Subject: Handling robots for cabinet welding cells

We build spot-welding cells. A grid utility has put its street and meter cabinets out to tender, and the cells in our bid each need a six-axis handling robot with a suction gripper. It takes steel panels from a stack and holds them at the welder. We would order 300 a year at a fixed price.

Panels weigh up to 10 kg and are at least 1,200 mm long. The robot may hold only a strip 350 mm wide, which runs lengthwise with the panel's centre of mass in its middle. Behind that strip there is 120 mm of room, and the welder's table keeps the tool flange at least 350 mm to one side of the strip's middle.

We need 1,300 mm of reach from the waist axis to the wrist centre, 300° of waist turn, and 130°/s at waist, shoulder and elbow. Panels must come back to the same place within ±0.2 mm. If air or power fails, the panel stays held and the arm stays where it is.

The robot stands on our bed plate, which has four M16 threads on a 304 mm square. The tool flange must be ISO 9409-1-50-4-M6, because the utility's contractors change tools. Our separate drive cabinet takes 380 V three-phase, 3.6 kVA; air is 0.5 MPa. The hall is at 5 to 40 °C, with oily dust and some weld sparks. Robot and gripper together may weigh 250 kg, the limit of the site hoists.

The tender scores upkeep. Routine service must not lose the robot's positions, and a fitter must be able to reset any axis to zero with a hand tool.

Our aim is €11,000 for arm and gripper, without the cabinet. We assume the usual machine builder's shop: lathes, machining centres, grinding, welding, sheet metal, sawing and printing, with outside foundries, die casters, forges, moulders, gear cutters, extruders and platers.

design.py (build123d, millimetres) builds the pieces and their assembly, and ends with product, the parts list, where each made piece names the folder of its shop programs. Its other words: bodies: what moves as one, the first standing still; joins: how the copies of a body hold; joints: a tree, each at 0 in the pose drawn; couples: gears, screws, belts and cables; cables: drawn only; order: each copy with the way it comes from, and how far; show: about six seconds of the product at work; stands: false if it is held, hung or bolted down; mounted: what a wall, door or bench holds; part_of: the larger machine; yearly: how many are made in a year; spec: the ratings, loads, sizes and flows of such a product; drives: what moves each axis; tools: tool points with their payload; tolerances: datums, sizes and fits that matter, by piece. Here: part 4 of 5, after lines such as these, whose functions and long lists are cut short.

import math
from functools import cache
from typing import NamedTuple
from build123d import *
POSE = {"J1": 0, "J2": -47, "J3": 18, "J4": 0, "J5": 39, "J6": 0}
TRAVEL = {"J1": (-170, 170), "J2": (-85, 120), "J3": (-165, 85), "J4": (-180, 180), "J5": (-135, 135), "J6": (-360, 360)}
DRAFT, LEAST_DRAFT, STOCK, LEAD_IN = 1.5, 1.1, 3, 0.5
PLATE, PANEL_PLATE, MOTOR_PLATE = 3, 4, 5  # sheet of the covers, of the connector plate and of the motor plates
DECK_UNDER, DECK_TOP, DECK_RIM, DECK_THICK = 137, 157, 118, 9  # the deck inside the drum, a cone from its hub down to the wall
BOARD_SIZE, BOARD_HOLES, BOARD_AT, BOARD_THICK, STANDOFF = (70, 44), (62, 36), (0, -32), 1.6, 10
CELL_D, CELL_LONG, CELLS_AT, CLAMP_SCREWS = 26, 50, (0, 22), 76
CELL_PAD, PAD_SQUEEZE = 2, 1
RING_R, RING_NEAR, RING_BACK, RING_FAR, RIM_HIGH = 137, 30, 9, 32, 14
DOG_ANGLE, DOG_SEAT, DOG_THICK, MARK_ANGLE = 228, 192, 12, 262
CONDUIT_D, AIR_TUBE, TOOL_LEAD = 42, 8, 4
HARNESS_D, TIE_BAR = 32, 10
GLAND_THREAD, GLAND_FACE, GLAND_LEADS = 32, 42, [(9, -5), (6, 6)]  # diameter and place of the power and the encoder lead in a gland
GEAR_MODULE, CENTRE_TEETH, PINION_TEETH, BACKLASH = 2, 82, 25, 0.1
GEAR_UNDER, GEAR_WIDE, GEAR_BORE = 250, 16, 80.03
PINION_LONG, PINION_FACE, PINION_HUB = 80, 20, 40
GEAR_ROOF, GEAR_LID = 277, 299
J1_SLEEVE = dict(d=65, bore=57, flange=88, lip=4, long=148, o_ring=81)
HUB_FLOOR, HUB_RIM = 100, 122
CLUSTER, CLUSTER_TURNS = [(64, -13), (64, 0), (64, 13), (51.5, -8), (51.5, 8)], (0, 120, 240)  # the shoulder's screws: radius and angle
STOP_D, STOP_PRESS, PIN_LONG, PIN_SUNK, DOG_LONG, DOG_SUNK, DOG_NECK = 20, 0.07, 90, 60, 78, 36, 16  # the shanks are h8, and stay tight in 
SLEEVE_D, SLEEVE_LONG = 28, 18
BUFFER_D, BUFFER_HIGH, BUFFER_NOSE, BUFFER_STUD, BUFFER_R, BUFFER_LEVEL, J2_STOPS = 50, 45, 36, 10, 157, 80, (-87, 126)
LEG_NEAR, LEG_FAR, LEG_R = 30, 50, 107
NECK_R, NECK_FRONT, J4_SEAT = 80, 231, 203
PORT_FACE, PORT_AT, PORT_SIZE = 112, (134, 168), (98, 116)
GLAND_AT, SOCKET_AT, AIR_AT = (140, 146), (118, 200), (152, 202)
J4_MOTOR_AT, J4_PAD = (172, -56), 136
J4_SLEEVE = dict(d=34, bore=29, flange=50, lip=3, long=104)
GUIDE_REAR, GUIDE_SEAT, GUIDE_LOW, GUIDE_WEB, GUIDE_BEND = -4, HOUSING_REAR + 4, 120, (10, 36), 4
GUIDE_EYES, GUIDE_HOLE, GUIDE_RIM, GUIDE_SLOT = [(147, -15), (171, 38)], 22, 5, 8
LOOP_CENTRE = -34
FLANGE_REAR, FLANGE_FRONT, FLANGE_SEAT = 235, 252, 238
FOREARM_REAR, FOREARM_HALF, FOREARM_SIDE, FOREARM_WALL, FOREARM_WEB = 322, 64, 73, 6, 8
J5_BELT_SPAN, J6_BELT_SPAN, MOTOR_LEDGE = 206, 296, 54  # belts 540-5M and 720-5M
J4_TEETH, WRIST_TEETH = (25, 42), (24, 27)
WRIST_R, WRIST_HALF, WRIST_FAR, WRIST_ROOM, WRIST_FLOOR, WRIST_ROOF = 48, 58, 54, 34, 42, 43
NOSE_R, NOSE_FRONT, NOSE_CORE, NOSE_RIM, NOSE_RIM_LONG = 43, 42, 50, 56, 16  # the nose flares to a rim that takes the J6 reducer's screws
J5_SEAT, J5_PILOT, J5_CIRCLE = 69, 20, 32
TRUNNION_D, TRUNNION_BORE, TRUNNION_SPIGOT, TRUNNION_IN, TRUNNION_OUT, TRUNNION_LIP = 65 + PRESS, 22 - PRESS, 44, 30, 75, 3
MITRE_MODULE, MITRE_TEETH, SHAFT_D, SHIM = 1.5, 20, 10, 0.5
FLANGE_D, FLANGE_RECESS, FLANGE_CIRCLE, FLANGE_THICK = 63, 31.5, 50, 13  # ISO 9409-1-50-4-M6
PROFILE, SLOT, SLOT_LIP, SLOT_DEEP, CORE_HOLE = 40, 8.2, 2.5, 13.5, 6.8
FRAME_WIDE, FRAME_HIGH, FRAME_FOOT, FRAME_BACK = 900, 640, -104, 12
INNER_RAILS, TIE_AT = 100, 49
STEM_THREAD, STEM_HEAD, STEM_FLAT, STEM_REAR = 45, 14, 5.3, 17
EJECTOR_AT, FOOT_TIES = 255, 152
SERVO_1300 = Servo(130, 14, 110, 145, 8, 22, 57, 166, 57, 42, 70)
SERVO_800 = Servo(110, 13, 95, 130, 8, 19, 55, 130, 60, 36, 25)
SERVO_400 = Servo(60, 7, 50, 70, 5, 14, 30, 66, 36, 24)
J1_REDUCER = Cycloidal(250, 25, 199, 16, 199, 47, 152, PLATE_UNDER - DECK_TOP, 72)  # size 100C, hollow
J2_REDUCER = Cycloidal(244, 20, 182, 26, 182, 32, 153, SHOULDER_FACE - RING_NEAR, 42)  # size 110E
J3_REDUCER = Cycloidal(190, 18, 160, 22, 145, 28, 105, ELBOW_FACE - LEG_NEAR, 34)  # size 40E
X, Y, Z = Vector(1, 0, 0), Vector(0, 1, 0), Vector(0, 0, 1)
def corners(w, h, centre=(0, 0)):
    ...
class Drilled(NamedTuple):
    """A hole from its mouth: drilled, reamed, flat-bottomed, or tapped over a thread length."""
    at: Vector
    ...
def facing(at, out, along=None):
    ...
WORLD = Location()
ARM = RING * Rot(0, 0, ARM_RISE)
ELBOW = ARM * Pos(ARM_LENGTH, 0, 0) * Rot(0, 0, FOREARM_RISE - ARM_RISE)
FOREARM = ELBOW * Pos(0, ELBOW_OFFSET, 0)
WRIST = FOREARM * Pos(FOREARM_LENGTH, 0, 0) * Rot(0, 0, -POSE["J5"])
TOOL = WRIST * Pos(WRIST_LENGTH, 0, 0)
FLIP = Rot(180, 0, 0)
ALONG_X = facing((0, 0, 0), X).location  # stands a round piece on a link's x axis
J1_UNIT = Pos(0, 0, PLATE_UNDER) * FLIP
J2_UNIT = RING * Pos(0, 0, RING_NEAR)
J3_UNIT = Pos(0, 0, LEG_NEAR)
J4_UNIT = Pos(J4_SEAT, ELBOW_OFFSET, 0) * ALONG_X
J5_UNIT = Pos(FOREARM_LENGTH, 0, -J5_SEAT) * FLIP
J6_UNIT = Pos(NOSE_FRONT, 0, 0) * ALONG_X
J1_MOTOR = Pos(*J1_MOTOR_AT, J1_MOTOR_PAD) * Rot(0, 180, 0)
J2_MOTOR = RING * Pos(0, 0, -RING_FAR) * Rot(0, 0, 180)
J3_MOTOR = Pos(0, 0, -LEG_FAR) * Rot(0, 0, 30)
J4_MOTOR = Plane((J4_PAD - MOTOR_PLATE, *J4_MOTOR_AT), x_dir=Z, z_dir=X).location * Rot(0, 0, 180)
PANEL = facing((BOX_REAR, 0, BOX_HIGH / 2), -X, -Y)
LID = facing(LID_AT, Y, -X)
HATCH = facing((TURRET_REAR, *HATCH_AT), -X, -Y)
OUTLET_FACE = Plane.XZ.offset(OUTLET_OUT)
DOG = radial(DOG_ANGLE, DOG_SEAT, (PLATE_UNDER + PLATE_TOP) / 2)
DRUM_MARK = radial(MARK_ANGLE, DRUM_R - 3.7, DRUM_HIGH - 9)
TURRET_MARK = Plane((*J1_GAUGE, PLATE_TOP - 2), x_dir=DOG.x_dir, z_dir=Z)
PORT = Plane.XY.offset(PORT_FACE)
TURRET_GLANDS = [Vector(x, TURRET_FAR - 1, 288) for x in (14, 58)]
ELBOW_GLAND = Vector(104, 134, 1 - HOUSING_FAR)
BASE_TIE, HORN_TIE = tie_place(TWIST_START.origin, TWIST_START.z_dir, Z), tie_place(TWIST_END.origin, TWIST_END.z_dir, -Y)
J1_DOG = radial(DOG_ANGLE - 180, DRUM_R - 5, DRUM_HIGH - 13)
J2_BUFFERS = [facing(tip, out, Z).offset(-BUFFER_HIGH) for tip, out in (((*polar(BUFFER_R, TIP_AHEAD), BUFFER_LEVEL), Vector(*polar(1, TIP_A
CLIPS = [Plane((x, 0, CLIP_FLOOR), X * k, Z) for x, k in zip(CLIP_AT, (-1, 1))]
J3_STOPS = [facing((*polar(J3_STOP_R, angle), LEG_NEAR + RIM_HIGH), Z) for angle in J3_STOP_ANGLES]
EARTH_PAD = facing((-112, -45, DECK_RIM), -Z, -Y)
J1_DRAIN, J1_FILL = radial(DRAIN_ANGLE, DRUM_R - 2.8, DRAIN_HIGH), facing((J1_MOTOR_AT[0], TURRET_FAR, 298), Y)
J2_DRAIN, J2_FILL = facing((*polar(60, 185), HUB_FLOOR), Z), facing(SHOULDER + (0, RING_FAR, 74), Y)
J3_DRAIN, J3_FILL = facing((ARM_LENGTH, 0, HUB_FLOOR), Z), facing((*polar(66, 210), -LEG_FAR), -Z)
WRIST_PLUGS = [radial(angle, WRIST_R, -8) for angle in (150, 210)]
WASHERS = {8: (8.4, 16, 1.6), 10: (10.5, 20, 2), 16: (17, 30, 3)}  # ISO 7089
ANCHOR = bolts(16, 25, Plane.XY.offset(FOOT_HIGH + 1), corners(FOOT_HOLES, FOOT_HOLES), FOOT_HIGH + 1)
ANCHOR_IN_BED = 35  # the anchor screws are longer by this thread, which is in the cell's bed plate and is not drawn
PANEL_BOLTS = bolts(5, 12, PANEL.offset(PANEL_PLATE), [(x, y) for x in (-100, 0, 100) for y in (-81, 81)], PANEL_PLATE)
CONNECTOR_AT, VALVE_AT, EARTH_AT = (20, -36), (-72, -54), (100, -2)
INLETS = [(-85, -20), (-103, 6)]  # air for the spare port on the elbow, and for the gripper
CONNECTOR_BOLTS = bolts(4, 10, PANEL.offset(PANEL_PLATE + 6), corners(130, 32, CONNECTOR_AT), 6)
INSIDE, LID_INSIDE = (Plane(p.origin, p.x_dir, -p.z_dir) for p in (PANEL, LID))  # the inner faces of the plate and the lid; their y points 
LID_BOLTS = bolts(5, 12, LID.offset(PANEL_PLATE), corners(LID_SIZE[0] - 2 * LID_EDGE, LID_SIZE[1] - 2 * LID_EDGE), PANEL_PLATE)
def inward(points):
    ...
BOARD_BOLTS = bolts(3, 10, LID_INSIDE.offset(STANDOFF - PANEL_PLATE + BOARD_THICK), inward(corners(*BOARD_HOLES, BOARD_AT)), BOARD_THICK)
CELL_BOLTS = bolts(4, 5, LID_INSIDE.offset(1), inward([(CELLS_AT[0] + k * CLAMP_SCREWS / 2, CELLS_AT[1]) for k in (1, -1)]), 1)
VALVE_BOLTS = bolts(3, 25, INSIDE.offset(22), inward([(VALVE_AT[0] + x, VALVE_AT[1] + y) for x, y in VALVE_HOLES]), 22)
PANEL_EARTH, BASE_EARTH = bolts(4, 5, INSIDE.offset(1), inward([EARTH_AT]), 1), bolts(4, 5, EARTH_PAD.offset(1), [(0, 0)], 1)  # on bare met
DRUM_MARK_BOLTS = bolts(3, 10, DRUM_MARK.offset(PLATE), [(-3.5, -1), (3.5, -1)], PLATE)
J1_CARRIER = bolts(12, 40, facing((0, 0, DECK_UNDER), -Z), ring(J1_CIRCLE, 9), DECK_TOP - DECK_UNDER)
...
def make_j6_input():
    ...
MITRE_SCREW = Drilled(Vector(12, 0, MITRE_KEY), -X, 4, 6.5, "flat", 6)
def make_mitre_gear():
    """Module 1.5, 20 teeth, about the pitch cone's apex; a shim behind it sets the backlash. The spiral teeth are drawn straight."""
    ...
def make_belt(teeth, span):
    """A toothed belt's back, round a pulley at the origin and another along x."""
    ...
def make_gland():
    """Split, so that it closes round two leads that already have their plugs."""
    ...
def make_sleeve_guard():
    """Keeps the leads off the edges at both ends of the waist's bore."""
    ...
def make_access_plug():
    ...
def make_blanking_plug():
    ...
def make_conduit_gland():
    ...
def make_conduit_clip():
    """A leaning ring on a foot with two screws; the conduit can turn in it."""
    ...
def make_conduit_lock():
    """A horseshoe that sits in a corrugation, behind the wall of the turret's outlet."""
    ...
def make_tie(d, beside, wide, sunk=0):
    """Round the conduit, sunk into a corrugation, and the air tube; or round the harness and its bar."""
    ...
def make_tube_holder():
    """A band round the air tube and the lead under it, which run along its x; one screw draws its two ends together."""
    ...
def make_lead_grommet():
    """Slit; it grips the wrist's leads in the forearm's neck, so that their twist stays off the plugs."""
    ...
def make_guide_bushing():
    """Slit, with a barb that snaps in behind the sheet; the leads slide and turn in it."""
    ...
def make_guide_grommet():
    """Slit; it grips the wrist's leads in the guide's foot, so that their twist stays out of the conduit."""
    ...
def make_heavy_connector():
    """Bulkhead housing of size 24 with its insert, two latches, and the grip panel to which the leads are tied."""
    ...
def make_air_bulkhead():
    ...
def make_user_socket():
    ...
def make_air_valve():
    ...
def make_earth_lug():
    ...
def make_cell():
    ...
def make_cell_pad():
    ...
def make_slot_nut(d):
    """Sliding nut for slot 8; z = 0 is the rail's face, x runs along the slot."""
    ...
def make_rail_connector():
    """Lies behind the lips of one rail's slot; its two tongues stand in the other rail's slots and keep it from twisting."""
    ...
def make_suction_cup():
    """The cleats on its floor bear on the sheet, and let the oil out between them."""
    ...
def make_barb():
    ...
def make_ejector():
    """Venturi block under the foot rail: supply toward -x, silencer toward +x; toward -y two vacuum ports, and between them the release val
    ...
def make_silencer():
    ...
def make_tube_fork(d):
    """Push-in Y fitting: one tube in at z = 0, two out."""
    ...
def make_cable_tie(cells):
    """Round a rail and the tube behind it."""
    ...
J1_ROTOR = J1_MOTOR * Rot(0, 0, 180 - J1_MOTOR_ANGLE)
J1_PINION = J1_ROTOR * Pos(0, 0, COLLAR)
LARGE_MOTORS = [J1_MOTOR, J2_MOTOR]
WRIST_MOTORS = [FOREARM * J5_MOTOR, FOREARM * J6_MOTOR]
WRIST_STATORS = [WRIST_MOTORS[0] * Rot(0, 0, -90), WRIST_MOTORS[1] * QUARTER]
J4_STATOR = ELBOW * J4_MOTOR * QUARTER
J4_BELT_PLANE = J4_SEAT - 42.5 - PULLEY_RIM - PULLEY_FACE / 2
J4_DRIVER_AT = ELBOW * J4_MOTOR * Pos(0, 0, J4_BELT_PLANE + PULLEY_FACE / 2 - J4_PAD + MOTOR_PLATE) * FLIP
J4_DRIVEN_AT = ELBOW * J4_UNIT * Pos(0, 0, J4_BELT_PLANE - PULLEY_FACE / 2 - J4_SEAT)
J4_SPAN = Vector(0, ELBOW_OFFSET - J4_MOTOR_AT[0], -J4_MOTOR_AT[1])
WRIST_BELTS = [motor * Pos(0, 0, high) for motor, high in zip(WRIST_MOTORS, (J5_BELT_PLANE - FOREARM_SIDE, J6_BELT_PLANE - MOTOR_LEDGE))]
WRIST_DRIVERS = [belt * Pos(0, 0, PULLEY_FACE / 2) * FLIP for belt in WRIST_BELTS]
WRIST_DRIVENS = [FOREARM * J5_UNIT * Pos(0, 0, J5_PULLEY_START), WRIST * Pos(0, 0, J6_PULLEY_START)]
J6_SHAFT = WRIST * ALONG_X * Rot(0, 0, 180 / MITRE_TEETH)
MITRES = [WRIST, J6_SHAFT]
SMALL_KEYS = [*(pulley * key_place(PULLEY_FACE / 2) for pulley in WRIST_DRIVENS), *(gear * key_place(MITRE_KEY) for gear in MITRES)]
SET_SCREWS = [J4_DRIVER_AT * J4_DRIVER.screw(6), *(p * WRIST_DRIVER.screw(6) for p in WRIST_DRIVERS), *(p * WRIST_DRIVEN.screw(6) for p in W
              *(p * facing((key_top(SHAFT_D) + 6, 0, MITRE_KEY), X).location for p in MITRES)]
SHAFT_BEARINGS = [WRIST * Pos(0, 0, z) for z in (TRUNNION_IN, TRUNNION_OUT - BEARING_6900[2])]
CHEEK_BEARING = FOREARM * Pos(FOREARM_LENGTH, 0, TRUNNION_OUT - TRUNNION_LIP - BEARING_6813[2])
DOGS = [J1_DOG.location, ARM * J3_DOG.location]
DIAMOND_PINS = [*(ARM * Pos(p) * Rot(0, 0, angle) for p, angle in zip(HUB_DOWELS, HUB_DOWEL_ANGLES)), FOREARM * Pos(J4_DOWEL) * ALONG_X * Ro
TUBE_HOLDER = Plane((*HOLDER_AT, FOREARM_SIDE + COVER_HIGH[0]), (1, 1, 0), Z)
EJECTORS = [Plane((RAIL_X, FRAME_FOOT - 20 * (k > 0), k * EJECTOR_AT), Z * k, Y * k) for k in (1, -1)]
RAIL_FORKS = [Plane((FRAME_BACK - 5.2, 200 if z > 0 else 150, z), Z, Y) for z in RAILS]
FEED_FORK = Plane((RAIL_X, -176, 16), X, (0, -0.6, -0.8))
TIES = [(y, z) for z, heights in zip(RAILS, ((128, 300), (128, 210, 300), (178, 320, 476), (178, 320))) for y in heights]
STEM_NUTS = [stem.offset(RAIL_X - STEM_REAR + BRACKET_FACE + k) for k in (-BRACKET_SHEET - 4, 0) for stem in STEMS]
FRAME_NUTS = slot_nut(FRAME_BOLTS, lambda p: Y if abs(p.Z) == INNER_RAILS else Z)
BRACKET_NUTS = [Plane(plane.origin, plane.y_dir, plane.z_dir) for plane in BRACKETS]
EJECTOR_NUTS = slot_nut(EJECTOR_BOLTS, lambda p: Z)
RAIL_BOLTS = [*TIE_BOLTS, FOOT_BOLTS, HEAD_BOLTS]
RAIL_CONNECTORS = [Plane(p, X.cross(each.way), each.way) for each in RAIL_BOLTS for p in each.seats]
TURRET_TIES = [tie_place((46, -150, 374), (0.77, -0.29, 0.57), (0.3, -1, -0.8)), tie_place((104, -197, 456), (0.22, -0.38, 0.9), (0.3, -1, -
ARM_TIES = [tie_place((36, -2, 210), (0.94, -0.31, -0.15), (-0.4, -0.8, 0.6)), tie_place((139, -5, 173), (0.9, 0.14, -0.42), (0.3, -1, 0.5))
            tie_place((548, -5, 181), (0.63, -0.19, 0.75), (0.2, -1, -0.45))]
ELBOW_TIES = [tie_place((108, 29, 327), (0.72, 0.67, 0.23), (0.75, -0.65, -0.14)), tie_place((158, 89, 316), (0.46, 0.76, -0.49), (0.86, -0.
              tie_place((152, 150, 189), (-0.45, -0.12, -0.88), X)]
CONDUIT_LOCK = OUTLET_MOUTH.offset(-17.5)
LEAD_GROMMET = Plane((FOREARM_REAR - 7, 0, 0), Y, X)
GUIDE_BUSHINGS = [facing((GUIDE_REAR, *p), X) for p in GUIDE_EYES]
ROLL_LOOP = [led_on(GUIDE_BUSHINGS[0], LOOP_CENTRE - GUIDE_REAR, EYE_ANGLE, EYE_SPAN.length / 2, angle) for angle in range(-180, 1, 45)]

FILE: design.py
ROLL_START = ROLL_LOOP[0].offset(LOOP_CENTRE - GUIDE_SEAT)

# Each kind of screw: its sets, with the frame and the body of each
SCREWS = {
    "Anchor screw": [(ANCHOR, WORLD, "base")],
    "Connector plate screw": [(PANEL_BOLTS, WORLD, "base")],
    "Battery lid screw": [(LID_BOLTS, WORLD, "base")],
    "Connector screw": [(CONNECTOR_BOLTS, WORLD, "base")],
    "Board screw": [(BOARD_BOLTS, WORLD, "base")],
    "Cell clamp screw": [(CELL_BOLTS, WORLD, "base")],
    "Valve screw": [(VALVE_BOLTS, WORLD, "base")],
    "Earth screw": [(PANEL_EARTH, WORLD, "base"), (BASE_EARTH, WORLD, "base")],
    "Drum mark screw": [(DRUM_MARK_BOLTS, WORLD, "base")],
    "J1 carrier screw": [(J1_CARRIER, WORLD, "base")],
    "J1 case screw": [(J1_CASE, WORLD, "turret")],
    "Centre gear screw": [(GEAR_BOLTS, WORLD, "J1 centre gear")],
    "Waist dog screw": [(DOG_BOLTS, WORLD, "turret")],
    "Turret mark screw": [(TURRET_MARK_BOLTS, WORLD, "turret")],
    "Cover plate screw": [(OUTLET_BOLTS, WORLD, "turret"), (PORT_BOLTS, ELBOW, "elbow")],
    "Hatch screw": [(HATCH_BOLTS, WORLD, "turret")],
    "Motor screw": [(J1_MOTOR_BOLTS, WORLD, "turret"), (J2_MOTOR_BOLTS, WORLD, "turret"), (J3_MOTOR_BOLTS, ELBOW, "elbow")],
    "Shaft end screw": [(PINION_BOLT, WORLD, "J1 rotor"), (J2_INPUT_BOLT, WORLD, "J2 rotor")],
    "J3 shaft end screw": [(J3_INPUT_BOLT, ELBOW, "J3 rotor")],
    "J2 case screw": [(J2_CASE, WORLD, "turret")],
    "J2 hub screw": [(J2_HUB, ARM, "lower arm")],
    "J3 hub screw": [(J3_HUB, ARM, "lower arm")],
    "Clip screw": [(CLIP_BOLTS, ARM, "lower arm")],
    "J3 case screw": [(J3_CASE, ELBOW, "elbow")],
    "Cap screw": [(CAP_BOLTS, ELBOW, "elbow")],
    "Guide screw, thread lock": [(GUIDE_BOLTS, ELBOW, "elbow")],
    "J4 case screw": [(J4_CASE, ELBOW, "elbow")],
    "Small motor screw": [(J4_MOTOR_BOLTS, ELBOW, "elbow"), (J5_MOTOR_BOLTS, FOREARM, "forearm"), (J6_MOTOR_BOLTS, FOREARM, "forearm")],
    "Motor plate screw": [(J4_PLATE_BOLTS, ELBOW, "elbow"), (J5_PLATE_BOLTS, FOREARM, "forearm"), (J6_PLATE_BOLTS, FOREARM, "forearm")],
    "J4 output screw": [(J4_OUTPUT, FOREARM, "forearm")],
    "Forearm cover screw": [(NEAR_COVER, FOREARM, "forearm"), (FAR_COVER, FOREARM, "forearm")],
    "Holder screw": [(HOLDER_BOLT, FOREARM, "forearm")],
    "J5 case screw": [(J5_CASE, FOREARM, "forearm")],
    "J5 output screw": [(J5_OUTPUT, WRIST, "wrist")],
    "Wrist screw": [(TRUNNION_BOLTS, WRIST, "wrist")],
    "J6 case screw": [(J6_CASE, WRIST, "wrist")],
    "Flange screw": [(FLANGE_BOLTS, TOOL, "gripper")],
    "Adapter screw": [(ADAPTER_BOLTS, TOOL, "gripper")],
    "Frame screw": [(FRAME_BOLTS, TOOL, "gripper")],
    "Rail screw": [(each, TOOL, "gripper") for each in RAIL_BOLTS],
    "Bracket screw": [(each, TOOL, "gripper") for each in BRACKET_BOLTS],
    "Ejector screw": [(EJECTOR_BOLTS, TOOL, "gripper")],
}


def screws(name):
    make = make_button_screw if name == "Rail screw" else make_cap_screw
    return [place * make(each.d, each.length) for each, frame, _ in SCREWS[name] for place in each.places(frame)]


def copies(piece, places, frame=WORLD):
    return [frame * (place.location if isinstance(place, Plane) else place) * piece for place in places]


def washers(each, frame=WORLD):
    return copies(make_ring(*WASHERS[each.d]), [place * Pos(0, 0, -WASHERS[each.d][2]) for place in each.places(frame)])


if __name__ == "__main__":
    assembly = Compound(children=[
        make_base(),  # Base-1
        *washers(ANCHOR),  # Anchor washer
        PANEL.location * make_connector_plate(),  # Connector plate-1
        PANEL.location * Pos(*CONNECTOR_AT, PANEL_PLATE) * make_heavy_connector(),  # Heavy connector-1
        *copies(make_air_bulkhead(), [*(PANEL.location * Pos(*p, PANEL_PLATE) for p in INLETS), ELBOW * Pos(*AIR_AT, PORT_FACE + PLATE)]),  # Air bulkhead
        INSIDE.location * Pos(*inward([VALVE_AT])[0]) * make_air_valve(),  # Air valve-1
        *copies(make_earth_lug(), [INSIDE.location * Pos(*inward([EARTH_AT])[0]), EARTH_PAD]),  # Earth lug
        LID.location * make_battery_lid(),  # Battery lid-1
        *copies(make_ring(3, 4.2, STANDOFF), [Pos(*p, -PANEL_PLATE) for p in inward(corners(*BOARD_HOLES, BOARD_AT))], LID_INSIDE.location),  # Standoff
        LID_INSIDE.location * Pos(*inward([BOARD_AT])[0], STANDOFF - PANEL_PLATE) * make_battery_board(),  # Battery board-1
        *copies(make_cell(), [Pos(CELLS_AT[0] + k * CELL_D / 2, CELL_LONG / 2 - CELLS_AT[1], CELL_D / 2) * Rot(90, 0, 0) for k in (1, -1)], LID_INSIDE.location),  # Cell
        LID_INSIDE.location * Pos(*inward([CELLS_AT])[0]) * make_cell_clamp(),  # Cell clamp-1
        *copies(make_cell_pad(), [Pos(CELLS_AT[0], k * (CELL_LONG + CELL_PAD - PAD_SQUEEZE) / 2 - CELLS_AT[1], CELL_D - CLAMP_TAB[1]) for k in (1, -1)], LID_INSIDE.location),  # Cell pad
        DRUM_MARK.location * make_drum_mark(),  # Drum mark-1
        *copies(make_stop_dog(), [dog * Pos(0, 0, -DOG_SUNK) for dog in DOGS]),  # Stop dog
        J1_DOG.offset(15).location * make_stop_sleeve(DOG_NECK),  # Dog sleeve-1
        J1_DRAIN.location * make_set_screw(12, 10),  # Drain plug-1
        Pos(0, 0, DECK_TOP - J1_SLEEVE["lip"]) * make_waist_sleeve(),  # Waist sleeve-1
        *copies(make_sleeve_guard(), [facing((0, 0, DECK_UNDER - STOCK), -Z), Pos(0, 0, DECK_TOP - J1_SLEEVE["lip"] + J1_SLEEVE["long"])]),  # Sleeve guard
        Pos(0, 0, DECK_TOP - O_GROOVE[0] / 2) * make_o_ring(SLEEVE_SEAL),  # Sleeve O-ring-1
        J1_CARRIER_AT * make_reducer_carrier(J1_REDUCER, J1_CARRIER_HOLES),  # J1 reducer carrier-1
        J1_UNIT * make_reducer_case(J1_REDUCER, J1_CASE.on(J1_UNIT)),  # J1 reducer case-1
        CENTRE_TUBE_AT * make_centre_tube(),  # J1 reducer input-1
        J1_UNIT * Pos(0, 0, -7) * make_o_ring(J1_REDUCER.pilot),  # J1 case O-ring-1
        CENTRE_TUBE_AT * make_centre_gear(),  # Centre gear-1
        Pos(0, 0, GEAR_UNDER + GEAR_WIDE) * make_bearing_spacer(),  # Bearing spacer-1
        Pos(0, 0, GEAR_ROOF) * make_inner_ring(*BEARING_6816),  # Centre bearing inner-1
        Pos(0, 0, GEAR_ROOF) * make_outer_ring(*BEARING_6816),  # Centre bearing outer-1
        Pos(0, 0, GEAR_ROOF + 11) * make_lip_seal(J1_SLEEVE["d"], 85, 8),  # Waist seal-1
        make_turret(),  # Turret-1
        DOG.location * make_waist_dog(),  # Waist dog-1
        *copies(make_dowel(8, 24), [Pos(*p, DOG_THICK - 24) for p in DOG_DOWELS], DOG.location),  # Dog dowel
        TURRET_MARK.location * make_turret_mark(),  # Turret mark-1
        OUTLET_FACE.location * make_outlet_cover(),  # Outlet cover-1
        HATCH.location * make_hatch_cover(),  # Hatch cover-1
        *copies(make_gland(), [facing(p, Y).location for p in TURRET_GLANDS] + [ELBOW * facing(ELBOW_GLAND, -Z).location]),  # Cable gland
        *copies(make_set_screw(10, 8), [J1_FILL, J2_FILL, ARM * J2_DRAIN.location, ARM * J3_DRAIN.location, ELBOW * J3_FILL.location, *(WRIST * p.location for p in WRIST_PLUGS)]),  # Grease plug
        *copies(make_stator(SERVO_1300), LARGE_MOTORS),  # Large motor stator
        *copies(make_brake(SERVO_1300), LARGE_MOTORS),  # Large motor brake
        *copies(make_encoder(SERVO_1300), LARGE_MOTORS),  # Large motor encoder
        *copies(make_rotor(SERVO_1300), [J1_ROTOR, J2_MOTOR]),  # Large motor rotor
        *copies(make_o_ring(SERVO_1300.pilot), [m * Pos(0, 0, 3.5) for m in LARGE_MOTORS]),  # Large motor O-ring
        J1_PINION * make_waist_pinion(),  # Waist pinion-1
        J1_PINION * Pos(0, 0, PINION_LONG) * make_pinion_washer(),  # Pinion washer-1
        J2_UNIT * make_reducer_case(J2_REDUCER, J2_CASE.on(J2_UNIT)),  # J2 reducer case-1
        ARM * J2_CARRIER_AT * make_reducer_carrier(J2_REDUCER, J2_CARRIER_HOLES),  # J2 reducer carrier-1
        J2_MOTOR * make_input_gear(SERVO_1300, J2_REDUCER, RING_FAR + RING_NEAR, J2_INPUT_BOLT),  # J2 reducer input-1
        J2_UNIT * Pos(0, 0, -7) * make_o_ring(J2_REDUCER.pilot),  # J2 case O-ring-1
        ARM * make_lower_arm(),  # Lower arm-1
        *copies(make_diamond_pin(), DIAMOND_PINS),  # Hub dowel
        *copies(make_hub_plate(), [Pos(0, 0, HUB_FLOOR) * Rot(0, 0, turn) for turn in CLUSTER_TURNS], ARM),  # Hub plate
        *washers(J3_HUB, ARM),  # J3 hub washer
        *copies(make_buffer(), J2_BUFFERS, ARM),  # Shoulder buffer
        *copies(make_conduit_clip(), CLIPS, ARM),  # Conduit clip
        CONDUIT_LOCK.location * make_conduit_lock(),  # Conduit lock-1
        *copies(make_tie(CONDUIT_D, AIR_TUBE, 3.6, 0.6), [*TURRET_TIES, *(ARM * p.location for p in ARM_TIES), *(ELBOW * p.location for p in ELBOW_TIES)]),  # Conduit tie
        *copies(make_tie(HARNESS_D, TIE_BAR, 7.6), [BASE_TIE, HORN_TIE]),  # Harness tie
        ARM * J3_CARRIER_AT * make_reducer_carrier(J3_REDUCER, J3_CARRIER_HOLES),  # J3 reducer carrier-1
        ELBOW * J3_UNIT * make_reducer_case(J3_REDUCER, J3_CASE.on(J3_UNIT)),  # J3 reducer case-1
        ELBOW * J3_MOTOR * make_input_gear(SERVO_800, J3_REDUCER, LEG_FAR + LEG_NEAR, J3_INPUT_BOLT),  # J3 reducer input-1
        ELBOW * J3_UNIT * Pos(0, 0, -7) * make_o_ring(J3_REDUCER.pilot),  # J3 case O-ring-1
        ELBOW * make_elbow_housing(),  # Elbow housing-1
        *copies(make_stop_pin(), [p.offset(-PIN_SUNK) for p in J3_STOPS], ELBOW),  # Stop pin
        *copies(make_stop_sleeve(STOP_D), [p.offset(PIN_LONG - PIN_SUNK - SLEEVE_LONG) for p in J3_STOPS], ELBOW),  # Pin sleeve
        ELBOW * Pos(LEG_HOLE) * make_blanking_plug(),  # Blanking plug-1
        ELBOW * J3_MOTOR * make_stator(SERVO_800),  # J3 motor stator-1
        ELBOW * J3_MOTOR * make_brake(SERVO_800),  # J3 motor brake-1
        ELBOW * J3_MOTOR * make_encoder(SERVO_800),  # J3 motor encoder-1
        ELBOW * J3_MOTOR * make_rotor(SERVO_800),  # J3 motor rotor-1
        ELBOW * J3_MOTOR * Pos(0, 0, 3.5) * make_o_ring(SERVO_800.pilot),  # J3 motor O-ring-1
        ELBOW * PORT.location * make_port_plate(),  # Port plate-1
        ELBOW * Pos(*GLAND_AT, PORT_FACE + PLATE) * make_conduit_gland(),  # Conduit gland-1
        ELBOW * Pos(*GLAND_AT, PORT_FACE - 6) * make_nut(40, 46, 6),  # Conduit nut-1
        ELBOW * Pos(*SOCKET_AT, PORT_FACE + PLATE) * make_user_socket(),  # User socket-1
        ELBOW * make_elbow_cap(),  # Elbow cap-1
        ELBOW * make_lead_guide(),  # Lead guide-1
        *copies(make_guide_bushing(), GUIDE_BUSHINGS, ELBOW),  # Guide bushing
        ELBOW * ROLL_START.location * make_guide_grommet(),  # Guide grommet-1
        *copies(make_motor_plate(), [ELBOW * J4_MOTOR, *WRIST_MOTORS]),  # Motor plate
        J4_DRIVER_AT * make_pulley(J4_DRIVER),  # J4 motor pulley-1
        J4_DRIVEN_AT * make_pulley(J4_DRIVEN),  # J4 reducer pulley-1
        J4_DRIVEN_AT * J4_DRIVEN.screw(4) * make_set_screw(4, 4),  # Short set screw-1
        ELBOW * Plane((J4_BELT_PLANE, *J4_MOTOR_AT), J4_SPAN, X).location * make_belt(J4_TEETH, J4_SPAN.length),  # J4 belt-1
        ELBOW * J4_UNIT * make_j4_case(),  # J4 reducer case-1
        ELBOW * J4_UNIT * make_j4_output(),  # J4 reducer output-1
        ELBOW * J4_UNIT * make_j4_input(),  # J4 reducer input-1
        FOREARM * Pos(NECK_FRONT - 8, 0, 0) * ALONG_X * make_lip_seal(112, 142, 8, 2 * NECK_R - 1),  # Roll seal-1
        FOREARM * facing((FLANGE_SEAT + J4_SLEEVE["lip"], 0, 0), -X).location * make_roll_sleeve(),  # Roll sleeve-1
        FOREARM * make_forearm(),  # Forearm-1
        FOREARM * LEAD_GROMMET.location * make_lead_grommet(),  # Lead grommet-1
        *washers(J4_OUTPUT, FOREARM),  # J4 output washer
        *copies(make_access_plug(), [facing((FOREARM_REAR + 1, p.Y, p.Z), X) for p in J4_OUTPUT.seats], FOREARM),  # Access plug
        FOREARM * COVERS[0] * make_forearm_cover(False),  # Forearm cover-1
        FOREARM * COVERS[1] * make_forearm_cover(True),  # Far forearm cover-1
        FOREARM * TUBE_HOLDER.location * make_tube_holder(),  # Tube holder-1
        *copies(make_stator(SERVO_400), [*WRIST_STATORS, J4_STATOR]),  # Wrist motor stator
        *copies(make_brake(SERVO_400), [*WRIST_STATORS, J4_STATOR]),  # Wrist motor brake
        *copies(make_encoder(SERVO_400), [*WRIST_STATORS, J4_STATOR]),  # Wrist motor encoder
        *copies(make_rotor(SERVO_400), [*WRIST_MOTORS, ELBOW * J4_MOTOR]),  # Wrist motor rotor
        *copies(make_pulley(WRIST_DRIVER), WRIST_DRIVERS),  # Wrist motor pulley
        *copies(make_pulley(WRIST_DRIVEN), WRIST_DRIVENS),  # Wrist pulley
        WRIST_BELTS[0] * make_belt(WRIST_TEETH, J5_BELT_SPAN),  # J5 belt-1
        WRIST_BELTS[1] * make_belt(WRIST_TEETH, J6_BELT_SPAN),  # J6 belt-1
        *copies(make_set_screw(4, 6), SET_SCREWS),  # Set screw
        *copies(make_small_key(), SMALL_KEYS),  # Key
        FOREARM * J5_UNIT * make_j5_case(),  # J5 reducer case-1
        WRIST * Pos(0, 0, -J5_SEAT) * FLIP * make_j5_output(),  # J5 reducer output-1
        FOREARM * J5_UNIT * make_j5_input(),  # J5 reducer input-1
        CHEEK_BEARING * make_inner_ring(*BEARING_6813),  # Cheek bearing inner-1

        CHEEK_BEARING * make_outer_ring(*BEARING_6813),  # Cheek bearing outer-1
        WRIST * make_wrist_body(),  # Wrist body-1
        WRIST * Pos(0, 0, -WRIST_FLOOR) * make_wrist_washer(),  # Wrist washer-1
        WRIST * TRUNNION_AT * make_trunnion(),  # Trunnion-1
        *copies(make_inner_ring(*BEARING_6900), SHAFT_BEARINGS),  # Shaft bearing inner
        *copies(make_outer_ring(*BEARING_6900), SHAFT_BEARINGS),  # Shaft bearing outer
        WRIST * Pos(0, 0, SHAFT_START) * make_cross_shaft(),  # Cross shaft-1
        *copies(make_mitre_gear(), MITRES),  # Mitre gear
        *copies(make_ring(SHAFT_D, 16, SHIM), [gear * Pos(0, 0, TRUNNION_IN - SHIM) for gear in MITRES]),  # Mitre shim
        WRIST * J6_UNIT * make_j6_case(),  # J6 reducer case-1
        WRIST * J6_UNIT * make_j6_output(),  # J6 reducer output-1
        J6_SHAFT * Pos(0, 0, NOSE_FRONT) * make_j6_input(),  # J6 reducer input-1
        TOOL * FLANGE_AT * make_tool_flange(),  # Tool flange-1
        TOOL * Pos(-FLANGE_THICK, FLANGE_CIRCLE / 2, 0) * ALONG_X * make_dowel(6, 20),  # Flange dowel-1
        TOOL * ADAPTER_AT * make_adapter(),  # Adapter-1
        TOOL * Pos(RAIL_X, FRAME_FOOT + PROFILE, 0) * make_rail(FOOT_RAIL),  # Foot rail-1
        TOOL * Pos(RAIL_X, RAIL_END + PROFILE / 2, 0) * make_rail(HEAD_RAIL),  # Head rail-1
        *copies(make_rail(OUTER_RAIL), [Plane((RAIL_X, RAIL_MIDDLE, k * OUTER_RAILS), X, Y) for k in (1, -1)], TOOL),  # Outer rail
        *copies(make_rail(INNER_RAIL), [Plane((RAIL_X, RAIL_MIDDLE, k * INNER_RAILS), X, Y) for k in (1, -1)], TOOL),  # Inner rail
        TOOL * Pos(RAIL_X, TIE_AT, 0) * make_rail(TIE_RAIL),  # Tie rail-1
        *copies(make_rail_connector(), RAIL_CONNECTORS, TOOL),  # Rail connector
        *copies(make_slot_nut(6), FRAME_NUTS + BRACKET_NUTS, TOOL),  # Slot nut
        *copies(make_slot_nut(4), EJECTOR_NUTS, TOOL),  # Small slot nut
        *copies(make_cup_bracket(), BRACKETS, TOOL),  # Cup bracket
        *copies(make_cup_stem(), STEMS, TOOL),  # Cup stem
        *copies(make_nut(8, 13, 4), STEM_NUTS, TOOL),  # Stem nut
        *copies(make_suction_cup(), [stem.offset(STEM_NECK) for stem in STEMS], TOOL),  # Suction cup
        *copies(make_barb(), [stem.location * facing((STEM_FLAT, 0, STEM_PORT), X).location for stem in STEMS], TOOL),  # Barb
        *copies(make_ejector(), EJECTORS, TOOL),  # Ejector
        *copies(make_silencer(), [plane.location * facing((23, 0, 10), X).location for plane in EJECTORS], TOOL),  # Silencer
        *copies(make_tube_fork(6), RAIL_FORKS, TOOL),  # Rail fork
        TOOL * FEED_FORK.location * make_tube_fork(8),  # Feed fork-1
        *copies(make_cable_tie(1), [Plane((RAIL_X, y, z), X, Y) for y, z in TIES], TOOL),  # Cable tie
        *copies(make_cable_tie(2), [Pos(RAIL_X, FRAME_FOOT + PROFILE, k * FOOT_TIES) for k in (1, -1)], TOOL),  # Long cable tie
        *screws("Anchor screw"),  # Anchor screw
        *screws("Connector plate screw"),  # Connector plate screw
        *screws("Battery lid screw"),  # Battery lid screw
        *screws("Connector screw"),  # Connector screw
        *screws("Board screw"),  # Board screw
        *screws("Cell clamp screw"),  # Cell clamp screw
        *screws("Valve screw"),  # Valve screw
        *screws("Earth screw"),  # Earth screw
        *screws("Drum mark screw"),  # Drum mark screw
        *screws("J1 carrier screw"),  # J1 carrier screw
        *screws("J1 case screw"),  # J1 case screw
        *screws("Centre gear screw"),  # Centre gear screw
        *screws("Waist dog screw"),  # Waist dog screw
        *screws("Turret mark screw"),  # Turret mark screw
        *screws("Cover plate screw"),  # Cover plate screw
        *screws("Hatch screw"),  # Hatch screw
        *screws("Motor screw"),  # Motor screw
        *screws("Shaft end screw"),  # Shaft end screw
        *screws("J3 shaft end screw"),  # J3 shaft end screw
        *screws("J2 case screw"),  # J2 case screw
        *screws("J2 hub screw"),  # J2 hub screw
        *screws("J3 hub screw"),  # J3 hub screw
        *screws("Clip screw"),  # Clip screw
        *screws("J3 case screw"),  # J3 case screw
        *screws("Cap screw"),  # Cap screw
        *screws("Guide screw, thread lock"),  # Guide screw, thread lock
        *screws("J4 case screw"),  # J4 case screw
        *screws("Small motor screw"),  # Small motor screw
        *screws("Motor plate screw"),  # Motor plate screw
        *screws("J4 output screw"),  # J4 output screw
        *screws("Forearm cover screw"),  # Forearm cover screw
        *screws("Holder screw"),  # Holder screw
        *screws("J5 case screw"),  # J5 case screw
        *screws("J5 output screw"),  # J5 output screw
        *screws("Wrist screw"),  # Wrist screw
        *screws("J6 case screw"),  # J6 case screw
        *screws("Flange screw"),  # Flange screw
        *screws("Adapter screw"),  # Adapter screw
        *screws("Frame screw"),  # Frame screw
        *screws("Rail screw"),  # Rail screw
        *screws("Bracket screw"),  # Bracket screw
        *screws("Ejector screw"),  # Ejector screw
    ])


# ================================================================ product
CREAM, BLACK, STEEL = "#ece8dc paint", "#1b1b1d paint", "blackened steel"


def made(name, material, finish, **more):
    return {name: {"folder": name.lower().replace(" ", "_"), "material": material, "finish": finish, **more}}


def bought(name, what, finish, material, grams=None, **more):
    return {name: {"bought": what, "finish": finish, "material": material, **({"grams": grams} if grams else {}), **more}}


def motor(name, servo, what, grams):
    end = Drilled(Vector(0, 0, servo.reach), -Z, 6, 18, thread=18)
    shaft = {"threads": threads([end])} if servo.square > 60 else {}
    return {**bought(f"{name} stator", what, BLACK, "aluminium", round(0.56 * grams)), **bought(f"{name} rotor", what, "steel", "steel", round(0.22 * grams), **shaft),
            **bought(f"{name} brake", what, BLACK, "steel", round(0.18 * grams)), **bought(f"{name} encoder", what, "black plastic", "aluminium", round(0.04 * grams))}


def reducer(joint, what, output, grams, holes, input_holes=()):
    return {**bought(f"{joint} reducer case", what, STEEL, "steel", grams[0]), **bought(f"{joint} reducer {output}", what, "steel", "steel", grams[1], threads=threads(holes)),
            **bought(f"{joint} reducer input", what, "steel", "steel", grams[2], **({"threads": threads(input_holes)} if input_holes else {}))}


def bearing(name, what, grams):
    return {**bought(f"{name} inner", what, "steel", "steel", round(0.4 * grams)), **bought(f"{name} outer", what, "steel", "steel", round(0.6 * grams))}


def o_ring(name, pilot):
    return bought(name, f"ORING {pilot - 2 * O_GROOVE[0]}x{O_CORD}", "black rubber", "rubber NBR")


def female(d, pitch, start, end):
    return [{**male(d, pitch, start, end)[0], "male": False}]


pieces = {
    **made("Base", "ductile iron", BLACK), **made("Turret", "ductile iron", CREAM), **made("Lower arm", "aluminium A356", CREAM),
    **made("Elbow housing", "aluminium A356", CREAM), **made("Elbow cap", "aluminium A356", CREAM), **made("Forearm", "aluminium A356", CREAM),
    **made("Forearm cover", "aluminium A356", CREAM), **made("Far forearm cover", "aluminium A356", CREAM), **made("Wrist body", "aluminium A356", CREAM),
    **made("Connector plate", "mild steel S235", BLACK), **made("Outlet cover", "mild steel S235", CREAM), **made("Hatch cover", "mild steel S235", CREAM),
    **made("Port plate", "mild steel S235", CREAM), **made("Waist dog", "mild steel S235", "zinc steel"), **made("Motor plate", "mild steel S235", "zinc steel"),
    **made("Turret mark", "mild steel S235", STEEL), **made("Drum mark", "stainless steel 304", "stainless steel"),
    **made("Cell clamp", "steel DC01", "zinc steel"), **made("Battery board", "FR4", "green plastic"),
    **made("Waist sleeve", "steel C45", STEEL), **made("Roll sleeve", "acetal (POM)", "white plastic"),
    **made("Stop dog", "alloy steel 42CrMo4", "zinc steel"), **made("Stop pin", "alloy steel 42CrMo4", STEEL), **made("Pinion washer", "steel C45", STEEL),
    **made("Centre gear", "case-hardening steel 16MnCr5", "steel"), **made("Waist pinion", "case-hardening steel 16MnCr5", "steel"),
    **made("J4 motor pulley", "aluminium 6061-T6", "aluminium"), **made("J4 reducer pulley", "aluminium 6061-T6", "aluminium"),
    **made("Wrist motor pulley", "aluminium 6061-T6", "aluminium"), **made("Wrist pulley", "aluminium 6061-T6", "aluminium"),
    **made("Trunnion", "steel C45", STEEL), **made("Cross shaft", "steel C45", "steel"), **made("Tool flange", "steel C45", STEEL),
    **made("Hub plate", "steel C45", CREAM), **made("Wrist washer", "steel C45", STEEL), **made("Bearing spacer", "steel C45", STEEL),
    **made("Adapter", "aluminium 6061-T6", "aluminium"), **made("Cup bracket", "aluminium 5052-H32", "aluminium"), **made("Cup stem", "brass C360", "nickel"),
    **{k: v for name in ("Foot", "Head", "Outer", "Inner", "Tie") for k, v in made(f"{name} rail", "aluminium 6063-T6", "aluminium").items()},
    **made("Battery lid", "mild steel S235", BLACK), **made("Lead guide", "mild steel S235", "zinc steel"),

    **motor("Large motor", SERVO_1300, "AC servo motor 130 frame, 1.3 kW, 8.34 N m, 3000 rpm at most, with oil seal, 24 V brake, 17-bit absolute encoder and plugs", 9000),
    **motor("J3 motor", SERVO_800, "AC servo motor 110 frame, 0.8 kW, 4 N m, 3000 rpm at most, with oil seal, 24 V brake, 17-bit absolute encoder and plugs", 6000),
    **motor("Wrist motor", SERVO_400, "AC servo motor 60 frame, 400 W, 1.27 N m, 6000 rpm at most, with keyed shaft, 24 V brake, 17-bit absolute encoder and plugs", 1700),
    **reducer("J1", "hollow cycloidal reducer 100C, 36.75:1, 980 N m, with main bearings and oil seal", "carrier", (9500, 9200, 800), J1_CARRIER_HOLES, CENTRE_TUBE_HOLES),
    **reducer("J2", "cycloidal reducer 110E, 121:1, 1078 N m, with main bearings, oil seal and input gear", "carrier", (8200, 8600, 600), J2_CARRIER_HOLES),
    **reducer("J3", "cycloidal reducer 40E, 121:1, 412 N m, with main bearings, oil seal and input gear", "carrier", (5000, 3900, 400), J3_CARRIER_HOLES),
    **reducer("J4", "hollow strain wave reducer size 32, 80:1, 118 N m, with crossed-roller bearing and keyed input", "output", (1500, 1200, 400), J4_OUTPUT_HOLES),
    **reducer("J5", "hat-type strain wave reducer size 25, 100:1, 87 N m, with crossed-roller bearing (258 N m tilting) and input shaft", "output", (720, 590, 60), J5_OUTPUT_HOLES),
    **reducer("J6", "hat-type strain wave reducer size 25, 80:1, 82 N m, 178 peak, 110 across, with crossed-roller bearing (258 N m tilting) and input shaft", "output", (900, 1020, 80), J6_OUTPUT_HOLES),
    **bearing("Centre bearing", "ball bearing 6816, 80 x 100 x 10", 150), **bearing("Cheek bearing", "ball bearing 6813-2RS, 65 x 85 x 10", 130), **bearing("Shaft bearing", "ball bearing 6900-2RS C3, 10 x 22 x 6", 10),
    **bought("Mitre gear", "hardened and ground spiral mitre gear, module 1.5, 20 teeth, bore 10 with keyway, one of a matched pair", "steel", "steel", 60, threads=threads([MITRE_SCREW])),
    **bought("Mitre shim", "shim DIN 988 10 x 16, chosen from 0.3 to 0.7", "steel", "steel", 0.5), **bought("Key", f"parallel key DIN 6885 A 3 x 3 x {SMALL_KEY}", "steel", "steel", 0.7),
    **bought("Dog sleeve", "urethane buffer sleeve 16 x 28 x 18, 90 Shore A", "black rubber", "rubber PU", 9), **bought("Pin sleeve", "urethane buffer sleeve 20 x 28 x 18, 90 Shore A", "black rubber", "rubber PU", 7),
    **bought("Shoulder buffer", f"urethane crash buffer {BUFFER_D} x {BUFFER_HIGH} on a plate with an M8 stud, 90 Shore A, natural, 350 J", "#e8e0c8 rubber", "rubber PU", 125, threads=male(8, 1.25, 0, -BUFFER_STUD)),
    **bought("J4 belt", "toothed belt HTD 285-5M-9", "black rubber", "rubber CR", 10), **bought("J5 belt", "toothed belt HTD 540-5M-9", "black rubber", "rubber CR", 19),
    **bought("J6 belt", "toothed belt HTD 720-5M-9", "black rubber", "rubber CR", 25),
    **bought("Waist seal", "radial shaft seal 65 x 85 x 8", "black rubber", "rubber NBR", 25), **bought("Roll seal", "flanged radial shaft seal 112 x 142 x 8", "black rubber", "rubber NBR", 70),
    **o_ring("J1 case O-ring", J1_REDUCER.pilot), **o_ring("J2 case O-ring", J2_REDUCER.pilot), **o_ring("J3 case O-ring", J3_REDUCER.pilot),
    **o_ring("Large motor O-ring", SERVO_1300.pilot), **o_ring("J3 motor O-ring", SERVO_800.pilot), **o_ring("Sleeve O-ring", SLEEVE_SEAL),
    **bought("Heavy connector", "heavy-duty connector size 24, modules of 8 x 40 A, 20 x 16 A (500 V) and 50 x 4 A, bulkhead housing with two latches and grip panel", "#8e9296 paint", "aluminium", 380),
    **bought("Air bulkhead", "push-in fitting for 8 mm tube at both ends, M12x1", "nickel", "brass", 24, threads=male(12, 1, 0, -5)),
    **bought("User socket", "circular socket M16x1, 5 poles, with its plug", "nickel", "brass", 35, threads=male(16, 1, 0, -5)),
    **bought("Air valve", "3/2 solenoid valve 24 V 2 W, normally open, 600 l/min, with push-in ports", "aluminium", "aluminium", 70),
    **bought("Earth lug", "ring terminal M4", "tin", "copper", 1), **bought("Cell", "lithium cell ER26500 3.6 V with lead and plug", "#1f78b8 plastic", "steel", 55),
    **bought("Cell pad", "self-adhesive foam strip 10 x 3", "black rubber", "foam"), **bought("Blanking plug", "push-in blanking plug for a 25 mm hole", "black rubber", "rubber EPDM", 3),
    **bought("Conduit clip", "angled conduit holder for 42 mm corrugated conduit, with a swivel insert, for two M5 screws", "black plastic", "PA6", 22),
    **bought("Conduit lock", "locking clip for 42 mm corrugated conduit", "black plastic", "PA6", 3), **bought("Conduit tie", "cable tie 3.6 x 200", "white plastic", "PA6", 1),
    **bought("Lead grommet", "slit cable grommet for a 44 mm bore, four leads", "black rubber", "rubber EPDM", 22),
    **bought("Guide grommet", f"slit cable grommet for a {GUIDE_HOLE} mm hole, four leads", "black rubber", "rubber EPDM", 5),
    **bought("Guide bushing", f"slit snap-in edge bushing for a {GUIDE_HOLE} mm hole", "black plastic", "PA6", 1),
    **bought("Harness tie", "cable tie 7.6 x 200, over a rubber wrap", "black plastic", "PA6", 3), **bought("Sleeve guard", "push-in edge bushing for a 57 mm hole", "black plastic", "PA6", 9),
    **bought("Cable gland", "split cable gland M32x1.5 with a slit insert for two leads", "black plastic", "PA6", 30, threads=male(GLAND_THREAD, 1.5, 0, -10)),
    **bought("Tube holder", "P-clip for an 8 mm tube and a 4 mm lead side by side, for an M4 screw", "white plastic", "PA6", 2), **bought("Access plug", "push-in blanking plug for a 9 mm hole", "#ece8dc rubber", "rubber EPDM", 0.5),
    **bought("Drain plug", "taper plug DIN 906 M12x1.5", STEEL, "steel", 7, threads=male(12, 1.5, 0, -10)),
    **bought("Rail connector", "standard connector plate for slot 8, with two tongues", "zinc steel", "steel", 17),
    **bought("Grease plug", "taper plug DIN 906 M10x1", STEEL, "steel", 4, threads=male(10, 1, 0, -8)),
    **bought("Conduit gland", "swivelling conduit gland M40x1.5 for 42 mm corrugated conduit, with strain relief", "black plastic", "PA6", 32, threads=male(40, 1.5, 0, -12)),
    **bought("Conduit nut", "lock nut M40x1.5", "black plastic", "PA6", 5, threads=female(40, 1.5, 0, 6)),
    **bought("Slot nut", "sliding nut M6 for slot 8", "zinc steel", "steel", 11, threads=female(6, 1, -0.5, -8)),
    **bought("Small slot nut", "sliding nut M4 for slot 8", "zinc steel", "steel", 12, threads=female(4, 0.7, -0.5, -8)),
    **bought("Suction cup", "flat suction cup 86 mm with inner cleats, for oily sheet", "black rubber", "rubber NBR", 26), **bought("Barb", "barb fitting M5 for 6 mm tube, with sealing washer", "nickel", "brass", 2, threads=male(5, 0.8, 0, -4)),
    **bought("Ejector", "vacuum ejector, nozzle 1.5, 0.5 MPa, with filter, non-return valve, vacuum switch, normally closed 24 V release valve and push-in ports", "aluminium", "aluminium", 120, threads=threads([Drilled(Vector(23, 0, 10), -X, 10, 6, thread=6, fine=1)])),
    **bought("Silencer", "sintered silencer M10x1", "brass", "bronze", 12, threads=male(10, 1, 0, -5)),
    **bought("Rail fork", "push-in Y fitting for 6 mm tube", "black plastic", "PBT", 6), **bought("Feed fork", "push-in Y fitting for 8 mm tube", "black plastic", "PBT", 9),
    **bought("Cable tie", "cable tie 3.6 x 200", "white plastic", "PA6", 1), **bought("Long cable tie", "cable tie 3.6 x 300", "white plastic", "PA6", 1),
    "Standoff": {"bought": f"STANDOFF M3x{STANDOFF}"},
    "Set screw": {"bought": "ISO4026 M4x6"}, "Short set screw": {"bought": "ISO4026 M4x4"}, "Stem nut": {"bought": "ISO4035 M8"}, "Anchor washer": {"bought": "ISO7089 M16", "finish": STEEL},
    **bought("Hub dowel", f"hardened diamond locating pin {HUB_DOWEL_D} x {HUB_DOWEL_LONG}, straight, with an m6 shank", "steel", "steel", 6),
    "Flange dowel": {"bought": "ISO2338 6x20"}, "Dog dowel": {"bought": "ISO2338 8x24"},
    "J3 hub washer": {"bought": "ISO7089 M10", "finish": STEEL}, "J4 output washer": {"bought": "ISO7089 M8", "finish": STEEL},
    **{name: {"bought": f"ISO4762 M{sets[0][0].d}x{sets[0][0].length}", "finish": "zinc steel" if name in ("J2 hub screw", "Waist dog screw", "Bracket screw") else STEEL} for name, sets in SCREWS.items()},
}
pieces["Rail screw"]["bought"] = f"ISO7380 M{FOOT_BOLTS.d}x{FOOT_BOLTS.length}"
pieces |= bought("Anchor screw", f"socket cap screw M{ANCHOR.d} x {ANCHOR.length + ANCHOR_IN_BED}, class 8.8", STEEL, "steel", threads=male(ANCHOR.d, 2, -16, -ANCHOR.length), hosted=True)


def numbered(name, last, first=1):
    return [f"{name}-{k}" for k in range(first, last + 1)]


def first(*names):
    return [f"{name}-1" for name in names]


def screw_sets(name):
    """Each set of a kind of screw: the names of its copies, the set, its frame and its body."""
    done = 0
    for each, frame, body in SCREWS[name]:
        yield numbered(name, done + len(each.seats), done + 1), each, frame, body
        done += len(each.seats)


def motor_case(name, k=1):
    return [f"{name} {part}-{k}" for part in ("stator", "brake", "encoder")]


bodies = {
    "base": first("Base"),
    "turret": [*first("Turret", "J1 reducer case", "J1 case O-ring", "Centre bearing outer", "Waist seal", "Waist dog", "Turret mark", "Outlet cover", "Hatch cover", "J2 reducer case", "J2 case O-ring", "Conduit lock"),
               *numbered("Conduit tie", 2), *numbered("Cable gland", 2), *numbered("Grease plug", 2), *numbered("Dog dowel", 2), "Harness tie-2", *motor_case("Large motor", 1), *motor_case("Large motor", 2), *numbered("Large motor O-ring", 2)],
    "J1 centre gear": first("J1 reducer input", "Centre gear", "Bearing spacer", "Centre bearing inner"),
    "J1 rotor": first("Large motor rotor", "Waist pinion", "Pinion washer"),
    "J2 rotor": ["Large motor rotor-2", "J2 reducer input-1"],
    "lower arm": [*first("Lower arm", "J2 reducer carrier", "J3 reducer carrier"), *numbered("Hub dowel", 2), *numbered("Conduit clip", 2), *numbered("Conduit tie", 5, 3), "Stop dog-2", *numbered("Grease plug", 4, 3),
                  *numbered("Hub plate", 3), *numbered("J3 hub washer", 6), *numbered("Shoulder buffer", 2)],
    "elbow": [*first("Elbow housing", "Elbow cap", "J3 reducer case", "J3 case O-ring", "J3 motor O-ring", "Port plate", "Conduit gland", "Conduit nut", "User socket", "Motor plate", "J4 belt", "J4 reducer case", "Roll seal", "Blanking plug"),
              *motor_case("J3 motor"), *motor_case("Wrist motor", 3), *numbered("Stop pin", 2), *numbered("Pin sleeve", 2), "Cable gland-3", "Grease plug-5", "Air bulkhead-3", *numbered("Conduit tie", 8, 6),
              *first("Lead guide", "Guide grommet"), *numbered("Guide bushing", 2)],
    "J3 rotor": first("J3 motor rotor", "J3 reducer input"),
    "J4 rotor": ["Wrist motor rotor-3", "J4 motor pulley-1", "Set screw-1"],
    "J4 input": first("J4 reducer input", "J4 reducer pulley", "Short set screw"),
    "forearm": [*first("Forearm", "J4 reducer output", "Roll sleeve", "Lead grommet", "J5 belt", "J6 belt", "J5 reducer case", "Cheek bearing outer", "Forearm cover", "Far forearm cover", "Tube holder"), *numbered("Motor plate", 3, 2),
                *motor_case("Wrist motor", 1), *motor_case("Wrist motor", 2), *numbered("J4 output washer", 8), *numbered("Access plug", 8), "Hub dowel-3"],
    "J5 rotor": ["Wrist motor rotor-1", "Wrist motor pulley-1", "Set screw-2"],
    "J6 rotor": ["Wrist motor rotor-2", "Wrist motor pulley-2", "Set screw-3"],
    "J5 input": ["J5 reducer input-1", "Wrist pulley-1", "Set screw-4", "Key-1"],
    "wrist": [*first("Wrist body", "Trunnion", "J5 reducer output", "Cheek bearing inner", "J6 reducer case", "Wrist washer"), *numbered("Shaft bearing outer", 2), *numbered("Grease plug", 7, 6)],
    "cross shaft": ["Cross shaft-1", "Wrist pulley-2", "Set screw-5", "Mitre gear-1", "Set screw-6", "Key-2", "Key-3", "Mitre shim-1", *numbered("Shaft bearing inner", 2)],
    "J6 input": ["J6 reducer input-1", "Mitre gear-2", "Set screw-7", "Key-4", "Mitre shim-2"],
    "gripper": [*first("J6 reducer output", "Tool flange", "Flange dowel", "Adapter", "Foot rail", "Head rail", "Tie rail", "Feed fork"),
                *(c for name, count in (("Outer rail", 2), ("Inner rail", 2), ("Slot nut", 14), ("Small slot nut", 4), ("Cup bracket", 8), ("Cup stem", 8), ("Stem nut", 16), ("Suction cup", 8), ("Barb", 8),
                                        ("Ejector", 2), ("Silencer", 2), ("Rail fork", 4), ("Cable tie", len(TIES)), ("Long cable tie", 2), ("Rail connector", 10)) for c in numbered(name, count))],
}
for kind in SCREWS:
    for names, _, _, body in screw_sets(kind):
        bodies[body] += names


def point(frame, at=(0, 0, 0)):
    return [round(v, 4) for v in Plane(frame).from_local_coords(at)]


def way(frame, along):
    plane = Plane(frame)
    return [round(v, 7) for v in (plane.from_local_coords(along) - plane.origin).normalized()]


def hinge(name, on, moves, frame, axis=Z):
    travel = {"range": [end - POSE[name] for end in TRAVEL[name]]} if name in TRAVEL else {}
    return {"name": name, "type": "hinge", "on": on, "moves": moves, "at": point(frame), "axis": way(frame, axis), **travel}


joints = [
    hinge("J1", "base", "turret", J1_UNIT, -Z), hinge("J2", "turret", "lower arm", ARM, -Z), hinge("J3", "lower arm", "elbow", ELBOW, -Z),
    hinge("J4", "elbow", "forearm", ELBOW * J4_UNIT), hinge("J5", "forearm", "wrist", WRIST, -Z), hinge("J6", "wrist", "gripper", WRIST * J6_UNIT),
    hinge("J1 centre gear", "turret", "J1 centre gear", CENTRE_TUBE_AT), hinge("J1 rotor", "turret", "J1 rotor", J1_MOTOR, -Z),
    hinge("J2 rotor", "turret", "J2 rotor", J2_MOTOR, -Z), hinge("J3 rotor", "elbow", "J3 rotor", ELBOW * J3_MOTOR, -Z),
    hinge("J4 input", "elbow", "J4 input", ELBOW * J4_UNIT), hinge("J4 rotor", "elbow", "J4 rotor", ELBOW * J4_MOTOR),
    hinge("J5 input", "forearm", "J5 input", FOREARM * J5_UNIT), hinge("J5 rotor", "forearm", "J5 rotor", WRIST_MOTORS[0]),
    hinge("J6 input", "wrist", "J6 input", WRIST * J6_UNIT), hinge("cross shaft", "wrist", "cross shaft", SHAFT_BEARINGS[0]), hinge("J6 rotor", "forearm", "J6 rotor", WRIST_MOTORS[1]),
]


def unit(follows, joint, ratio, other="case"):
    return {"follows": follows, "drive": joint, "ratio": ratio, "between": first(f"{joint} reducer input", f"{joint} reducer {other}"), "unit": True}


couples = [
    unit("J1 centre gear", "J1", -36.75, "carrier"), {"follows": "J1 rotor", "drive": "J1 centre gear", "ratio": -CENTRE_TEETH / PINION_TEETH, "between": first("Waist pinion", "Centre gear")},
    unit("J2 rotor", "J2", 121, "carrier"), unit("J3 rotor", "J3", -121, "carrier"),
    unit("J4 input", "J4", -80, "output"), {"follows": "J4 rotor", "drive": "J4 input", "between": first("J4 motor pulley", "J4 reducer pulley"), "belt": "J4 belt-1"},
    unit("J5 input", "J5", -100, "output"), {"follows": "J5 rotor", "drive": "J5 input", "between": first("Wrist motor pulley", "Wrist pulley"), "belt": "J5 belt-1"},
    unit("J6 input", "J6", -80, "output"), {"follows": "cross shaft", "drive": "J6 input", "ratio": -1, "between": numbered("Mitre gear", 2)},
    {"follows": "J6 rotor", "drive": "cross shaft", "between": ["Wrist motor pulley-2", "Wrist pulley-2"], "belt": "J6 belt-1"},
]


def drive(joint, name, k, rated, peak, speed, **more):
    return {"joint": joint, "by": [f"{name} stator-{k}", f"{name} rotor-{k}"], "rated": rated, "peak": peak, "speed": speed, "brake": True, **more}


# Motor torque x ratio x efficiency (0.85 cycloidal, 0.7 strain wave, 0.95 for a belt and for the mitre pair), or the reducer's rating where that is less.
# The wrist's ratios are 134.4, 112.5 and 90; J6 gives 1.27 x 90 x 0.7 x 0.95 x 0.95 = 72 N m, and its motor turns 6000 rpm at full speed.
drives = [drive("J1", "Large motor", 1, 850, 2100, 130), drive("J2", "Large motor", 2, 855, 2200, 130), drive("J3", "J3 motor", 1, 410, 1029, 130),
          drive("J4", "Wrist motor", 3, 113, 280, 225), drive("J5", "Wrist motor", 1, 87, 156, 145), drive("J6", "Wrist motor", 2, 72, 178, 400, **{"with": "J5"})]

joins = [[a, b, "press"] for a, b in (
    *((name, "Battery lid-1") for name in numbered("Standoff", 4)), ("Centre bearing inner-1", "J1 reducer input-1"), ("Waist seal-1", "Turret-1"),
    ("Roll seal-1", "Elbow housing-1"), ("Cheek bearing inner-1", "Trunnion-1"), ("Hub dowel-1", "J2 reducer carrier-1"), ("Hub dowel-2", "J3 reducer carrier-1"),
    ("Flange dowel-1", "Tool flange-1"), ("Blanking plug-1", "Elbow housing-1"), *((name, "Trunnion-1") for name in numbered("Shaft bearing outer", 2)), *((name, "Cross shaft-1") for name in numbered("Shaft bearing inner", 2)),
    ("Stop dog-1", "Base-1"), ("Stop dog-2", "Lower arm-1"), *((name, "Elbow housing-1") for name in numbered("Stop pin", 2)), ("Lead grommet-1", "Forearm-1"), ("Guide grommet-1", "Lead guide-1"),
    ("Dog sleeve-1", "Stop dog-1"), *zip(numbered("Pin sleeve", 2), numbered("Stop pin", 2)), *((name, "Turret-1") for name in numbered("Dog dowel", 2)), ("Hub dowel-3", "Forearm-1"),
    ("Sleeve guard-1", "Base-1"), ("Sleeve guard-2", "Waist sleeve-1"), *((name, "Forearm-1") for name in numbered("Access plug", 8)),
    *zip(numbered("Suction cup", 8), numbered("Cup stem", 8)))]
joins += [[tie, ("Outer rail-2", "Inner rail-2", "Inner rail-1", "Outer rail-1")[RAILS.index(z)], "tie"] for tie, (_, z) in zip(numbered("Cable tie", len(TIES)), TIES)]
joins += [[tie, "Foot rail-1", "tie"] for tie in numbered("Long cable tie", 2)] + [[pad, "Cell clamp-1", "glue"] for pad in numbered("Cell pad", 2)]
joins += [["Harness tie-1", "Base-1", "tie"], ["Harness tie-2", "Turret-1", "tie"]] + [[name, "Lead guide-1", "snap"] for name in numbered("Guide bushing", 2)]


# ---------------------------------------------------------------- order of assembly
def put(names, frame=None, along=None, travel=0):
    names = [names] if isinstance(names, str) else names
    return {"put": names, **({"from": way(frame, along), "travel": travel} if travel else {})}


def led_in(names, frame, *moves):
    return {"put": names, "path": [[round(v * far, 3) for v in way(frame, along)] for along, far in moves]}


def tighten(name, *which):
    """One step for each of these sets of screws."""
    sets = list(screw_sets(name))
    return [put(names, frame, -each.way, each.length + 2) for names, each, frame, _ in (sets[k] for k in which or range(len(sets)))]


def group(name, *steps):
    return {"group": name, "steps": [s for step in steps for s in (step if isinstance(step, list) else [step])]}


def whole_motor(name, k=1):
    return put([*motor_case(name, k), f"{name} rotor-{k}"])


def whole_reducer(joint, output):
    return put(first(f"{joint} reducer case", f"{joint} reducer {output}", f"{joint} reducer input"))


def rings(name, k=1):
    return [f"{name} inner-{k}", f"{name} outer-{k}"]


def stretched_on(name):
    return {"put": [name], "in_place": "opened"}


def laid_on(name):
    return {"put": [name], "in_place": "wound"}


def belt_motor(joint, k, plate, pulley, screw, frame):
    return group(f"{joint} motor", whole_motor("Wrist motor", k), put(f"Motor plate-{plate}", frame, Z, 35), tighten("Small motor screw", plate - 1), put(pulley, frame, Z, 30), put(screw, frame, X, 20))


def nuts_in(rail, *slides):
    return [put(rail), *(put(nut, TOOL, along, travel) for nut, along, travel in slides)]


def rail_ends(k):
    """The connector and the screw at each end of a long rail; k is its place in RAILS."""
    return [put(f"Rail {part}-{k + start}", TOOL, out, 27) for start, out in ((3, -Y), (7, Y)) for part in ("connector", "screw")]


def long_rail(name, ends, *slides):
    return group(name, nuts_in(name, *slides), ends)


CUPS = range(len(STEMS))
# The base stands on a trestle, open from below, until it is anchored in the last step.
steps = [
    # The waist reducer's input comes loose; it stands on the press's anvil for its bearing, and is then lowered into mesh.
    group("centre gear", put("J1 reducer input-1"), put("Centre gear-1", WORLD, Z, 45), tighten("Centre gear screw"), put("Bearing spacer-1", WORLD, Z, 25), put(rings("Centre bearing"), WORLD, Z, 15)),
    group("J1 reducer", put(first("J1 reducer case", "J1 reducer carrier")), stretched_on("J1 case O-ring-1"), put("@centre gear", WORLD, Z, 35)),
    group("turret", put("Turret-1"), put("Waist seal-1", WORLD, -Z, 95), put("@J1 reducer", WORLD, -Z, 85), tighten("J1 case screw")),
    put("Base-1"), put("Stop dog-1", DOGS[0], Z, 45), put("Dog sleeve-1", DOGS[0], Z, 35), put("Drain plug-1", J1_DRAIN.location, Z, 14),
    put(["Sleeve guard-1", "Earth lug-2"], WORLD, -Z, 14), tighten("Earth screw", 1),
